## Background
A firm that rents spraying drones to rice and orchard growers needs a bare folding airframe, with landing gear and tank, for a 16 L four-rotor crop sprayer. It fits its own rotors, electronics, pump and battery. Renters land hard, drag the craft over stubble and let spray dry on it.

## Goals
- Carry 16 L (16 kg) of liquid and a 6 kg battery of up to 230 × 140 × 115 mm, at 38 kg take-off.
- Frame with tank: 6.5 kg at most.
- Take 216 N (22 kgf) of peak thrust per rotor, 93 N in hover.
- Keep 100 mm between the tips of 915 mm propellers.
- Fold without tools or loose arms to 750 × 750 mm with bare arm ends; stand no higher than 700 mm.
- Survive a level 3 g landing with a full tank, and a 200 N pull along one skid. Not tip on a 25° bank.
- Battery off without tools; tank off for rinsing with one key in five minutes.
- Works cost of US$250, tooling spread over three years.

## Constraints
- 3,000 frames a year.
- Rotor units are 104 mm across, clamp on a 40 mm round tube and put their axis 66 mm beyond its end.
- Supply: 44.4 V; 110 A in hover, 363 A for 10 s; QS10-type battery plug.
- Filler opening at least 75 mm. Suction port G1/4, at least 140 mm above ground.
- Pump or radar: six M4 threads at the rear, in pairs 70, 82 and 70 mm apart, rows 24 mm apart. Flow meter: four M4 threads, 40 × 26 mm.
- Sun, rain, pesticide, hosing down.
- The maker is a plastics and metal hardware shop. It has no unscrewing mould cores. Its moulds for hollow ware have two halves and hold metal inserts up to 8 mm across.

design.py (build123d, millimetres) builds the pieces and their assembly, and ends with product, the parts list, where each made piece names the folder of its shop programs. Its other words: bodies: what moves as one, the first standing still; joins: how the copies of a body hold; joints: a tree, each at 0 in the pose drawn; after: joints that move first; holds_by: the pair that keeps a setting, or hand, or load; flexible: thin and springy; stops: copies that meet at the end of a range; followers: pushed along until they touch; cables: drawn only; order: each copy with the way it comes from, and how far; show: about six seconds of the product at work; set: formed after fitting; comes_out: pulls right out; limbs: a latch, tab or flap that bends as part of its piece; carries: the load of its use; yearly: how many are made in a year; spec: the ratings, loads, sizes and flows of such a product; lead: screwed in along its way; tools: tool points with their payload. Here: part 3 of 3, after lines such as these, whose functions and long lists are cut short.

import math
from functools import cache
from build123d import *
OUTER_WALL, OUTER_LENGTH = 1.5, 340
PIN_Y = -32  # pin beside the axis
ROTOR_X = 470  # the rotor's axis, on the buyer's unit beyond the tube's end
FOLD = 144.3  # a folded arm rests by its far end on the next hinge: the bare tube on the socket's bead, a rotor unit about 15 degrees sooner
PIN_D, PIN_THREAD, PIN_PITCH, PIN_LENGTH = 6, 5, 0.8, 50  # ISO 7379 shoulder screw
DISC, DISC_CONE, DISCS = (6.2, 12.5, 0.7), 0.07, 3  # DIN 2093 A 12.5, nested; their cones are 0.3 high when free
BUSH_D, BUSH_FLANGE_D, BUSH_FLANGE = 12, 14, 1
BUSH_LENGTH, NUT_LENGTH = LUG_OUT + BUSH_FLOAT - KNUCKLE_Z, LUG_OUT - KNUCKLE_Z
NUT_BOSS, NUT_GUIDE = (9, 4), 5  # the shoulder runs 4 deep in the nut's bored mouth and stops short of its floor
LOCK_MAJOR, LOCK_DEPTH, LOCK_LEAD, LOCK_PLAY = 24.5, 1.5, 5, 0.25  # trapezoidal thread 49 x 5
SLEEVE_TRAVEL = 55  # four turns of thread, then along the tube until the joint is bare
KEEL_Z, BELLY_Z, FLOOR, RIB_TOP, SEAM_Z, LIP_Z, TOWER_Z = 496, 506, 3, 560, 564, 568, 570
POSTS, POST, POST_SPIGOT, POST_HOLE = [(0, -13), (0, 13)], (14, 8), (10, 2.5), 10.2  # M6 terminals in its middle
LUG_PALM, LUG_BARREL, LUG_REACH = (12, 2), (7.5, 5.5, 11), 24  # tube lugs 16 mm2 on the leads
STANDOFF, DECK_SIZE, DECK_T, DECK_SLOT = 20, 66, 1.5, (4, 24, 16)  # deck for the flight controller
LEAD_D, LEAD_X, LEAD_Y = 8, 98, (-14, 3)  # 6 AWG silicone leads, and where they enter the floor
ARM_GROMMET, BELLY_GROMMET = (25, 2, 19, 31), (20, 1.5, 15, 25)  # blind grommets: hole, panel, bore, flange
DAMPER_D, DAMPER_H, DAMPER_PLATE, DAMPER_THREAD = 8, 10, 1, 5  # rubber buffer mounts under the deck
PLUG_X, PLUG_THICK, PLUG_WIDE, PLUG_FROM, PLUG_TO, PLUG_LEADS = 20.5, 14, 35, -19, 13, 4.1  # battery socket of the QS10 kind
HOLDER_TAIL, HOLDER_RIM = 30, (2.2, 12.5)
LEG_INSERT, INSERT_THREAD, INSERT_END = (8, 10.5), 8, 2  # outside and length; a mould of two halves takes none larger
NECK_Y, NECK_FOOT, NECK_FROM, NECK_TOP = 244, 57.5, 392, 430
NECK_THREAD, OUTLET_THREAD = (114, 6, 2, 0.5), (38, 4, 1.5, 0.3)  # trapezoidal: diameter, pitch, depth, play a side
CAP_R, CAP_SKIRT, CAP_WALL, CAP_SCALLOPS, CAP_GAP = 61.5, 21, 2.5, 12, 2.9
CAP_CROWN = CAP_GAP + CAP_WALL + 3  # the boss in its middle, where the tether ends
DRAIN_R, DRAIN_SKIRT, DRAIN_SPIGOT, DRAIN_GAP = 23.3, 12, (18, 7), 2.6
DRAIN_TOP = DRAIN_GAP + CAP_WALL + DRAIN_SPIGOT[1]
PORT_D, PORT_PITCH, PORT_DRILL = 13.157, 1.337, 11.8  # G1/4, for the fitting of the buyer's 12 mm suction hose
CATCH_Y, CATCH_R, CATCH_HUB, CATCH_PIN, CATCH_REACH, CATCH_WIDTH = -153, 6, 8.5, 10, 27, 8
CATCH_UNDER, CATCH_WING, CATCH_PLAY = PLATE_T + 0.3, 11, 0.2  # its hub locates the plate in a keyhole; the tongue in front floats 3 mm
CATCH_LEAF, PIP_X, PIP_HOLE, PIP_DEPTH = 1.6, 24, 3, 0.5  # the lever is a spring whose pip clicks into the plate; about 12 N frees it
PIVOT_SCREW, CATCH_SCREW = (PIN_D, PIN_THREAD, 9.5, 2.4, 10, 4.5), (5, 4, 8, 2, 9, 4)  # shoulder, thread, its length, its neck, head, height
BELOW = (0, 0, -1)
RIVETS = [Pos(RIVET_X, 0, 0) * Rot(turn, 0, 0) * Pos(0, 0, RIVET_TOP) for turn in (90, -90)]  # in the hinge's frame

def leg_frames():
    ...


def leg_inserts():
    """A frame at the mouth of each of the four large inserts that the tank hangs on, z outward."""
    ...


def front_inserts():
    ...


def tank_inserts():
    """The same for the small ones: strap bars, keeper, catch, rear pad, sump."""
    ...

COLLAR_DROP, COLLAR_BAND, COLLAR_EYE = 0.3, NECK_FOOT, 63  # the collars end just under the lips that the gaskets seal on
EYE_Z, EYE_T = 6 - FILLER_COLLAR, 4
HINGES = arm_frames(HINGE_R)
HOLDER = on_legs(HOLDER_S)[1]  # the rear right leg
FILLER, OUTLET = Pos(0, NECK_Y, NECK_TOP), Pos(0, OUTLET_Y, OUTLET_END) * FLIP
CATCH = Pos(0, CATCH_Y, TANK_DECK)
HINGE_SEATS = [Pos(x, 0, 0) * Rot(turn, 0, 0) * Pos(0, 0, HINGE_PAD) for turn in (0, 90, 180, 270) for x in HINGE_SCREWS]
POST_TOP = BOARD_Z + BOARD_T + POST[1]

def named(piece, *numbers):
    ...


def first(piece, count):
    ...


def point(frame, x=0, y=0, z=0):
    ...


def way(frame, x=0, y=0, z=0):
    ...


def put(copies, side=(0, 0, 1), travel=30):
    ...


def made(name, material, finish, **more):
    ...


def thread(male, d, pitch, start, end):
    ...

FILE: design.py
def arm_steps(k):
    """Builds arm k, straight and locked."""
    at = HINGES[k - 1]
    out, back, left = way(at, x=1), way(at, x=-1), way(at, y=1)
    pair = (2 * k - 1, 2 * k)
    return [
        {"group": f"outer arm {k}", "steps": [{"put": [f"Hinge leaf-{k}"]}, put(f"Outer tube-{k}", out, 70),
                                              *[put(f"Tube rivet-{n}", way(at * seat, z=1), 15) for n, seat in zip(pair, RIVETS)]]},
        {"group": f"sleeve {k}", "steps": [{"put": [f"Lock sleeve-{k}"]}, put(f"Sleeve seal-{k}", out, 15)]},
        {"group": f"arm {k}", "steps": [
            {"put": [f"Hinge base-{k}"]}, put(named("Clip insert", *pair), left), put(f"Inner tube-{k}", back, 70),
            *[put(named("Hinge screw", 8 * k - 7 + n, 8 * k - 6 + n), way(at * HINGE_SEATS[n], z=1)) for n in (0, 2, 4, 6)],
            put(f"@outer arm {k}", way(at, 0.8, -0.6), 80), put(f"Pivot nut-{k}", BELOW), put(f"Pivot bush-{k}"),
            *[put(f"Disc spring-{DISCS * (k - 1) + n + 1}") for n in range(DISCS)], put(f"Pivot pin-{k}", travel=70),
            {"put": [f"@sleeve {k}"], "path": [way(at, x=SLEEVE_TRAVEL), way(at, x=OUTER_LENGTH + 20)], "lead": LOCK_LEAD, "at": point(at)},
            put(f"Stowage clip-{k}", left), put(named("Clip screw", *pair), left)]},
    ]


def gear_steps(k):
    """Builds the ladder of side k."""
    at = leg_frames()[k - 1]
    up, out, inward = way(at, z=1), way(at, x=1), way(at, x=-1)
    pair = (2 * k - 1, 2 * k)
    both = (*pair, *(n + 4 for n in pair))
    ends = list(zip(pair, (way(at, y=1), way(at, y=-1))))
    return {"group": f"gear {k}", "steps": [
        {"put": [f"Skid tube-{k}"]}, *[put(f"Skid tee-{n}", end, 220) for n, end in ends], *[put(f"Foot-{n}", end, 70) for n, end in ends],
        put(named("Leg tube", *pair), up, 40), put(named("Tee screw", *both), out, 40), put(named("Tee nut", *both), inward),
        put(f"Rung-{k}", up, 400), put(f"Tank bracket-{k}", up, 220), put(named("Pinch screw", *both), out), put(named("Pinch nut", *both), inward),
        put(named("Leg mount", *pair), up, 50), put(named("Leg screw", *pair), out, 40), put(named("Leg nut", *pair), inward, 15),
        put(named("Ear screw", *pair), way(at, y=-1)), put(named("Ear nut", *pair), way(at, y=1), 15)]}


def lead(z, y, rise, post, finish):
    """One battery lead: out of the socket, up through its bushing, over the well's wall and down into its lug."""
    start, bend = point(HOLDER, PLUG_X, PLUG_TO, z), (LEAD_X - LUG_REACH) / 3
    lug = [LUG_REACH, post, POST_TOP + LUG_BARREL[0] / 2]
    return {"d": LEAD_D, "finish": finish, "through": [
        ["frame", start, [0, 1, 0]], ["frame", point(HOLDER, PLUG_X, HOLDER_TAIL, z), [0, 1, 0]],
        ["frame", [start[0] - 22, rise, start[2] + 15], [-0.8, 0, 0.6]],
        ["frame", [LEAD_X, y, BELLY_Z - 2], [0, 0, 1]], ["frame", [LEAD_X, y, lug[2] + bend], [0, 0, 1]],
        ["frame", [LEAD_X - bend, (3 * y + post) / 4, lug[2] + 2 * bend], [-1, 0, 0]],
        ["frame", [LUG_REACH + bend, (y + 3 * post) / 4, lug[2] + bend], [0, 0, -1]], ["frame", lug, [-1, 0, 0]]]}


ARMS = (1, 2, 3, 4)
HEAD = 0.04  # bar: the depth of the liquid, and the 0.01 at which the vent opens either way
UNLOCKED, CATCH_OPEN = SLEEVE_TRAVEL / LOCK_LEAD * 360, 90
CAP_OFF, DRAIN_OFF = (CAP_SKIRT + 1) / NECK_THREAD[1] * 360, (DRAIN_SKIRT + 1) / OUTLET_THREAD[1] * 360
NYLON, BLACK = "PA6-GF30", "#1d1d1f plastic"
STAINLESS = {"material": "stainless steel 304", "finish": "stainless steel"}
# Every metal thread without a lock nut, the shoulder screws' too, is set with medium threadlocker, which the names can't say; only the tank screws have a nylon patch instead
SCREWS = {"Canopy screw": "M3x8", "Deck screw": "M3x6", "Lug screw": "M6x12", "Root screw": "M4x10", "Hinge screw": "M3x8", "Clip screw": "M3x10",
          "Mount screw": "M4x12", "Leg screw": "M3x30", "Ear screw": "M3x16", "Pinch screw": "M3x16", "Tee screw": "M3x30", "Holder screw": "M3x30",
          "Bar screw": "M4x10", "Sump screw": "M4x6"}
DAMPER = "rubber buffer mount 8 x 10 M3, stud 5 mm and tapped hole"
INSERTS = {"Canopy insert": "M3x5", "Board insert": "M3x5", "Clip insert": "M3x5", "Mount insert": "M4x8", "Tank insert": "M4x8"}
TANK_INSERTS, LEG_INSERTS = first("Tank insert", len(tank_inserts())), first("Leg insert", len(leg_inserts()))

product = {
    "name": "Four-arm 16 L crop-sprayer airframe",
    "yearly": 3000,
    "pieces": {
        **made("Body", NYLON, "#29292b plastic"),
        **made("Canopy", "ASA", "#1c1ce6 plastic"),
        **made("Power board", "FR4", "black"),
        **made("Controller deck", "phenolic laminate", BLACK),
        **made("Inner tube", "aluminium 6061-T6", "#222224 paint"),
        **made("Hinge base", NYLON, BLACK),
        **made("Hinge leaf", NYLON, BLACK),
        **made("Lock sleeve", NYLON, "#29292b plastic"),
        **made("Stowage clip", NYLON, BLACK),
        **made("Pivot bush", "brass C360", "brass"),
        **made("Pivot nut", "brass C360", "brass", threads=[thread(False, PIN_THREAD, PIN_PITCH, (0, 0, BUSH_FLANGE + NUT_BOSS[1]), (0, 0, NUT_GUIDE - NUT_LENGTH))]),
        **made("Leg mount", NYLON, BLACK),
        **made("Leg tube", "aluminium 6061-T6", "#29292b paint"),
        **made("Skid tube", "aluminium 6061-T6", "#29292b paint"),
        **made("Tank bracket", NYLON, BLACK),
        **made("Rung", NYLON, BLACK),
        **made("Skid tee", NYLON, BLACK),
        **made("Foot", "rubber EPDM", "black rubber"),
        **made("Plug holder", NYLON, BLACK),
        **made("Holder strap", NYLON, BLACK),
        **made("Tank", "HDPE", "#f1f1ee plastic"),
        **made("Battery plate", "aluminium 5052-H32", "#18181a paint"),
        **made("Strap bar", NYLON, BLACK),
        **made("Plate catch", NYLON, BLACK),
        **made("Filler collar", "HDPE", "#303032 plastic"),
        **made("Outlet collar", "HDPE", "#303032 plastic"),
        **made("Filler cap", "PP", BLACK),
        **made("Outlet cap", "PP", BLACK, threads=[thread(False, PORT_D, PORT_PITCH, (0, 0, DRAIN_TOP), (0, 0, DRAIN_GAP))]),
        **made("Filler gasket", "foam", "black rubber"),  # closed-cell polyethylene, as in the caps of pesticide cans
        **made("Outlet gasket", "rubber FKM", "black rubber"),
        "Outer tube": {"bought": "roll-wrapped 3K carbon fibre tube 40 x 37 x 340, one end chamfered inside and cross-drilled", "material": "carbon fibre", "finish": "#353537 plastic", "grams": 96},
        "Tube rivet": {"bought": "countersunk blind rivet 3.2, stainless, blackened, grip 5 to 7", "material": "stainless steel 304", "finish": "blackened steel", "grams": 0.6, "set": True},
        "Canopy gasket": {"bought": "self-adhesive closed-cell EPDM foam strip 3 x 3, 1.05 m, ends butted and glued", "material": "foam", "finish": "black rubber", "grams": 1.5},
        "Sleeve seal": {"bought": "ORING 40x1.5", "material": "rubber NBR"},
        "Sealing washer": {"bought": "NYLON M3"},
        "Tether screw": {"bought": "TAPPING 2.9x6.5", **STAINLESS},
        "Catch ring": {"bought": "ORING 5x2", "material": "rubber NBR"},
        "Pivot pin": {"bought": f"shoulder screw {PIN_D} x {PIN_LENGTH}, M{PIN_THREAD}, ISO 7379, stainless", **STAINLESS, "grams": 15,
                      "threads": [thread(True, PIN_THREAD, PIN_PITCH, (0, 0, -PIVOT_SCREW[3]), (0, 0, -PIVOT_SCREW[2]))]},
        "Catch screw": {"bought": f"shoulder screw 5 x {CATCH_PIN}, M4, stainless", **STAINLESS, "grams": 4, "threads": [thread(True, 4, 0.7, (0, 0, -CATCH_SCREW[3]), (0, 0, -CATCH_SCREW[2]))]},
        "Tank screw": {"bought": "button head screw M4 x 45, stainless, with a nylon locking patch near its tip", **STAINLESS, "grams": 4.9, "threads": [thread(True, 4, 0.7, (0, 0, 0), (0, 0, -45))]},
        "Disc spring": {"bought": "disc spring DIN 2093 A, 12.5 x 6.2 x 0.7, 660 N, stainless", "material": "stainless spring steel 301", "finish": "stainless steel", "grams": 0.51},
        "Leg insert": {"bought": f"blind brass insert M4 for rotational moulding, {LEG_INSERT[0]} x {LEG_INSERT[1]}, knurled, with anchor grooves", "material": "brass", "finish": "brass", "grams": 3.4,
                       "threads": [thread(False, 4, 0.7, (0, 0, 0), (0, 0, -INSERT_THREAD))]},
        "Standoff": {"bought": "male-female hexagon standoff M3 x 20 + 6, 5.5 across flats, brass", "material": "brass", "finish": "brass", "grams": 4.45,
                     "threads": [thread(True, 3, 0.5, (0, 0, -0.75), (0, 0, -6)), thread(False, 3, 0.5, (0, 0, STANDOFF), (0, 0, STANDOFF - 6))]},
        "Strain relief": {"bought": "strain relief bushing, hole 14 x 12.6, round cord 8", "material": "PA6", "finish": "black plastic", "grams": 2.12},
        **{name: {"bought": f"rubber grommet, blind, for a {hole} mm hole, {hole} x {bore}, {panel} mm panel", "material": "rubber", "finish": "black rubber", "grams": grams, "flexible": True}
           for name, (hole, panel, bore, _), grams in (("Arm grommet", ARM_GROMMET, 3.28), ("Belly grommet", BELLY_GROMMET, 2.09))},
        "Lead post": {"bought": "solder-in high-current screw terminal M6, 14 x 8, tinned brass, 250 A steady, 400 A for 10 s", "material": "brass", "finish": "tin", "grams": 9.5,
                      "threads": [thread(False, 6, 1, (0, 0, POST[1]), (0, 0, -POST_SPIGOT[1]))]},
        "Lead lug": {"bought": "bare ring terminal 16 mm2, M6", "material": "copper, tinned", "finish": "tin", "grams": 4.9},
        "Damper foot": {"bought": DAMPER, "material": "zinc steel", "finish": "zinc steel", "grams": 0.6, "threads": [thread(True, 3, 0.5, (0, 0, 0), (0, 0, -DAMPER_THREAD))]},
        "Damper rubber": {"bought": DAMPER, "material": "rubber", "finish": "black rubber", "grams": 0.4, "flexible": True},
        "Damper head": {"bought": DAMPER, "material": "zinc steel", "finish": "zinc steel", "grams": 0.7,
                        "threads": [thread(False, 3, 0.5, (0, 0, DAMPER_H), (0, 0, DAMPER_H - DAMPER_THREAD))]},
        "Battery socket": {"bought": "QS10 anti-spark DC power socket, inlet for the battery plug, 60 V 180 A steady, 400 A for 10 s", "material": "PA6", "finish": "#e2a714 plastic", "grams": 38},
        "Filler strainer": {"bought": "stainless mesh filler basket 87 x 55, 30 mesh", **STAINLESS, "grams": 20},
        "Outlet filter": {"bought": "stainless mesh thimble filter 17.5 x 40, 50 mesh", **STAINLESS, "grams": 2.5},
        "Vent valve": {"bought": "fluorosilicone duckbill and umbrella combination valve 14 mm, opens both ways at 0.01 bar", "material": "silicone", "finish": "black rubber", "grams": 0.3},
        **{name: {"bought": f"ISO7380 {size}", **STAINLESS} for name, size in SCREWS.items()},
        **{name: {"bought": "ISO10511 M3", **STAINLESS} for name in ("Leg nut", "Ear nut", "Pinch nut", "Tee nut", "Holder nut")},
        **{name: {"bought": f"INSERT {size}"} for name, size in INSERTS.items()},
    },
    "bodies": {
        "frame": ["Body-1"],
        **{f"arm {k}": [f"Hinge leaf-{k}", f"Outer tube-{k}", *named("Tube rivet", 2 * k - 1, 2 * k)] for k in ARMS},
        **{f"sleeve {k}": [f"Lock sleeve-{k}", f"Sleeve seal-{k}"] for k in ARMS},
        "filler cap": ["Filler cap-1", "Filler gasket-1", "Vent valve-1", "Tether screw-1"],
        "outlet cap": ["Outlet cap-1", "Outlet filter-1", "Outlet gasket-1"],
        "catch": ["Plate catch-1"],
    },
    "joins": [
        *[[insert, "Body-1", "press"] for insert in first("Canopy insert", 8) + first("Board insert", 4) + first("Mount insert", 16)],
        *[[insert, "Tank-1", "press"] for insert in TANK_INSERTS], *[[insert, "Tank-1", "overmould"] for insert in LEG_INSERTS],
        *[[f"Clip insert-{n}", f"Hinge base-{(n + 1) // 2}", "press"] for n in range(1, 9)],
        *[[f"{piece}-{k}", f"Hinge base-{k}", "press"] for piece in ("Pivot bush", "Pivot nut") for k in ARMS],
        *[[f"Outer tube-{k}", f"Hinge leaf-{k}", "glue"] for k in ARMS], ["Canopy gasket-1", "Canopy-1", "glue"],
        *[[f"Tube rivet-{n}", f"Hinge leaf-{(n + 1) // 2}", "stake"] for n in range(1, 9)],
        *[[post, "Power board-1", "solder"] for post in first("Lead post", 2)],
        *[[f"Foot-{n}", f"Skid tube-{(n + 1) // 2}", "press"] for n in range(1, 5)],
        *[[f"{piece}-{(n + 1) // 2}", f"Leg tube-{n}", "clamp"] for piece in ("Rung", "Tank bracket") for n in range(1, 5)],
        *[[f"Leg mount-{n}", f"Leg tube-{n}", "clamp"] for n in range(1, 5)],
        # Threads on the necks themselves would lock a mould of two halves, so they are on collars
        ["Filler collar-1", "Tank-1", "weld"], ["Outlet collar-1", "Tank-1", "weld"],  # hot-gas welded with HDPE rod, all round at foot and lip; the gaskets seal on the necks themselves
        *[[bushing, "Body-1", "snap"] for bushing in first("Strain relief", 2) + first("Arm grommet", 4) + ["Belly grommet-1"]],
        ["Plug holder-1", "Leg tube-2", "clamp"], ["Vent valve-1", "Filler cap-1", "snap"],
        ["Battery socket-1", "Plug holder-1", "snap"],
    ],

    "joints": [
        *[{"name": f"fold {k}", "type": "hinge", "on": "frame", "moves": f"arm {k}", "at": point(at, y=PIN_Y), "axis": [0, 0, -1], "range": [0, FOLD],
           "after": {f"lock {k}": UNLOCKED}, "holds_by": [f"Pivot bush-{k}", f"Hinge leaf-{k}"]} for k, at in zip(ARMS, HINGES)],
        # A sleeve is off its thread after four turns and a cap after three; the rest of their ranges is a plain slide or lift
        *[{"name": f"lock {k}", "type": "screw", "on": f"arm {k}", "moves": f"sleeve {k}", "at": point(at), "axis": way(at, x=1), "pitch": LOCK_LEAD,
           "range": [0, UNLOCKED], "comes_out": True, "holds_by": [f"Sleeve seal-{k}", f"Outer tube-{k}"]} for k, at in zip(ARMS, HINGES)],
        {"name": "filler", "type": "screw", "on": "frame", "moves": "filler cap", "at": point(FILLER), "axis": [0, 0, 1], "pitch": NECK_THREAD[1], "range": [0, CAP_OFF], "comes_out": True},
        {"name": "outlet", "type": "screw", "on": "frame", "moves": "outlet cap", "at": point(OUTLET), "axis": [0, 0, -1], "pitch": OUTLET_THREAD[1], "range": [0, DRAIN_OFF], "comes_out": True},
        {"name": "catch", "type": "hinge", "on": "frame", "moves": "catch", "at": point(CATCH), "axis": [0, 0, -1], "holds_by": ["Plate catch-1", "Battery plate-1"]},
    ],
    "limbs": [{"name": "catch spring", "of": "Plate catch-1", "box": [[CATCH_WING + 0.5, -CATCH_WIDTH, 0], [CATCH_REACH + 1, CATCH_WIDTH, 15]],
               "at": point(CATCH, CATCH_WING + 0.5, 0, CATCH_UNDER + CATCH_LEAF / 2), "axis": [0, -1, 0], "range": [0, 4]}],
    "followers": [{"joint": "catch spring", "between": ["catch spring", "Battery plate-1"], "toward": -1}],
    "stops": [
        *[{"joint": f"fold {k}", "at": 0, "between": [f"Hinge leaf-{k}", f"Hinge base-{k}"]} for k in ARMS],
        *[{"joint": f"fold {k}", "at": FOLD, "between": [f"Outer tube-{k}", f"Hinge base-{ARMS[k - 2]}"]} for k in ARMS],
    ],
    # One rail: the buyer's 12-cell pack, 44.4 V, 110 A in hover and 363 A for up to 10 s at full thrust. It runs from the battery socket
    # through two 6 AWG silicone leads (200 C; 13.3 mm2, 16 W/m in hover, 37 K warmer after 10 s at the peak) to lugs screwed to the power board.
    # The board feeds four XT90 sockets (27 A each in hover, 90 A at the peak) for the buyer's rotor units, whose leads run through the arm
    # grommets, tubes and open hinges, and two XT30 sockets: the flight controller's (1 A, fuse 3 A) and the pump's (2 A, fuse 5 A).
    # The leads of pump, flow meter and radar leave by the belly grommet.
    # The rotors' feeds have no fuse, since one that blew would drop the aircraft; their speed controllers limit the current.
    # Pulling the battery plug cuts everything.
    "cables": [
        lead(PLUG_LEADS, LEAD_Y[0], -13, POSTS[0][1], "#e02020 plastic"), lead(-PLUG_LEADS, LEAD_Y[1], -3, POSTS[1][1], "black rubber"),
        {"d": 2, "finish": "black rubber", "through": [  # the filler cap's tether; its knot under the eye and its loop round the screw are left out
            ["frame", point(FILLER, y=COLLAR_EYE, z=EYE_Z), [0, 0, 1]], ["frame", point(FILLER, y=COLLAR_EYE, z=EYE_Z + EYE_T), [0, 0, 1]],
            ["frame", [0, NECK_Y + 75, NECK_TOP - 6], [0, 0, 1]], ["frame", [0, NECK_Y + 52, NECK_TOP + 12], [0, -1, 0.1]],
            ["filler cap", point(FILLER, y=3, z=CAP_CROWN + 1.1), [0, -1, 0]]]},
    ],
    "order": [
        *[step for k in ARMS for step in arm_steps(k)], gear_steps(1), gear_steps(2),
        {"group": "filler cap", "steps": [{"put": ["Filler cap-1"]}, put("Vent valve-1", BELOW), put("Filler gasket-1", BELOW), put("Tether screw-1")]},
        {"group": "outlet cap", "steps": [{"put": ["Outlet cap-1"]}, put("Outlet filter-1", (0, 0, 1)), put("Outlet gasket-1", travel=50)]},
        {"group": "tank", "steps": [
            {"put": ["Tank-1"]}, *[put(insert, way(at, z=1), 15) for insert, at in zip(LEG_INSERTS, leg_inserts())],  # in the mould
            *[put(insert, way(at, z=1), 15) for insert, at in zip(TANK_INSERTS, tank_inserts())],
            put(first("Sump screw", 4), way(front_inserts()[0], z=1), 15),
            put("Battery plate-1", travel=40), put(first("Strap bar", 3), travel=40), put(first("Bar screw", 6)),
            put("Plate catch-1"), put("Catch ring-1"), put("Catch screw-1"),
            put("Filler collar-1", travel=50), put("Outlet collar-1", BELOW), put("Filler strainer-1", travel=60), {**put("@filler cap"), "lead": NECK_THREAD[1], "at": point(FILLER)},
            {**put("@outlet cap", BELOW, 50), "lead": OUTLET_THREAD[1], "at": point(OUTLET)}]},
        {"group": "plug", "steps": [{"put": ["Plug holder-1"]}, put("Battery socket-1", (0, -1, 0), 40)]},
        {"group": "board", "steps": [{"put": ["Power board-1"]}, put(first("Lead post", 2))]},
        {"group": "canopy", "steps": [{"put": ["Canopy-1"]}, put("Canopy gasket-1", BELOW, 40)]},
        # Socket and lugs are put on the leads at the bench; the bushings are closed round them and go in with them. Cables have no step
        {"put": ["Body-1"]}, put(first("Canopy insert", 8) + first("Board insert", 4), travel=60),
        put(first("Mount insert", 16) + first("Strain relief", 2) + ["Belly grommet-1"], BELOW),
        *[put(f"Arm grommet-{k}", way(at, x=-1), 10) for k, at in zip(ARMS, HINGES)],
        put("@board", travel=60), put(first("Lead lug", 2), travel=60), put(first("Lug screw", 2), travel=60), put(first("Standoff", 4), travel=60),
        *[put([f"Damper {part}-{k}" for part in ("foot", "rubber", "head")]) for k in range(1, 5)], put("Controller deck-1"), put(first("Deck screw", 4)),
        *[put(f"@arm {k}", way(at, x=1), 100) for k, at in zip(ARMS, HINGES)],
        put(first("Root screw", 8)), put(named("Root screw", *range(9, 17)), BELOW),
        put("@gear 1", BELOW), put("@gear 2", BELOW), put(first("Mount screw", 16), BELOW, 14),
        {"put": ["@tank"], "path": [[0, 0, -90], [0, 420, 0]]},
        *[put(named("Tank screw", 2 * k - 1, 2 * k), way(at, x=1), 55) for k, at in enumerate(leg_frames(), 1)],
        put("@plug", way(HOLDER, x=1)), put("Holder strap-1", way(HOLDER, x=-1), 15),
        put(first("Holder screw", 4), way(HOLDER, x=1), 35), put(first("Holder nut", 4), way(HOLDER, x=-1), 10),
        put("@canopy", travel=50), put(first("Sealing washer", 8)), put(first("Canopy screw", 8)),
    ],
    "show": [
        {"move": {f"lock {k}": UNLOCKED for k in ARMS}, "seconds": 1.2},
        {"move": {f"fold {k}": FOLD for k in ARMS}, "seconds": 1.6},
        {"move": {f"fold {k}": 0 for k in ARMS}, "seconds": 1.6},
        {"move": {**{f"lock {k}": 0 for k in ARMS}, "filler": CAP_OFF, "outlet": DRAIN_OFF, "catch": CATCH_OPEN}, "seconds": 1.2},
        {"move": {"filler": 0, "outlet": 0, "catch": 0}, "seconds": 0.8},
    ],
    "tools": [{"on": "Tank-1", "at": [0, 0, 290], "payload_kg": 16}],
    "carries": [{"on": ["Tank-1"], "newtons": 160}, {"on": ["Battery plate-1"], "newtons": 60}],
    "spec": {
        "grams": 6500,
        "size": [1088, 1088, 619],
        "volts": 44.4,
        "loads": [  # each rotor's peak thrust of 22 kgf (9.5 in hover); the locked sleeve carries it across the hinge
            *[{"on": f"Outer tube-{k}", "newtons": 216, "way": [0, 0, 1], "at": point(at, x=ROTOR_X)} for k, at in zip(ARMS, HINGES)],
            {"in": "Tank-1", "bar": HEAD}],
        # The spray runs from the filler through strainer, sump and filter to the open port; the buyer's pump shuts it off
        "flows": [{"of": "water", "bar": HEAD, "in": point(FILLER, z=-10), "out": point(OUTLET, z=DRAIN_TOP - 4), "bore": 8}],
        "mates": [["Outlet cap-1", "G1/4"]],
    },
}
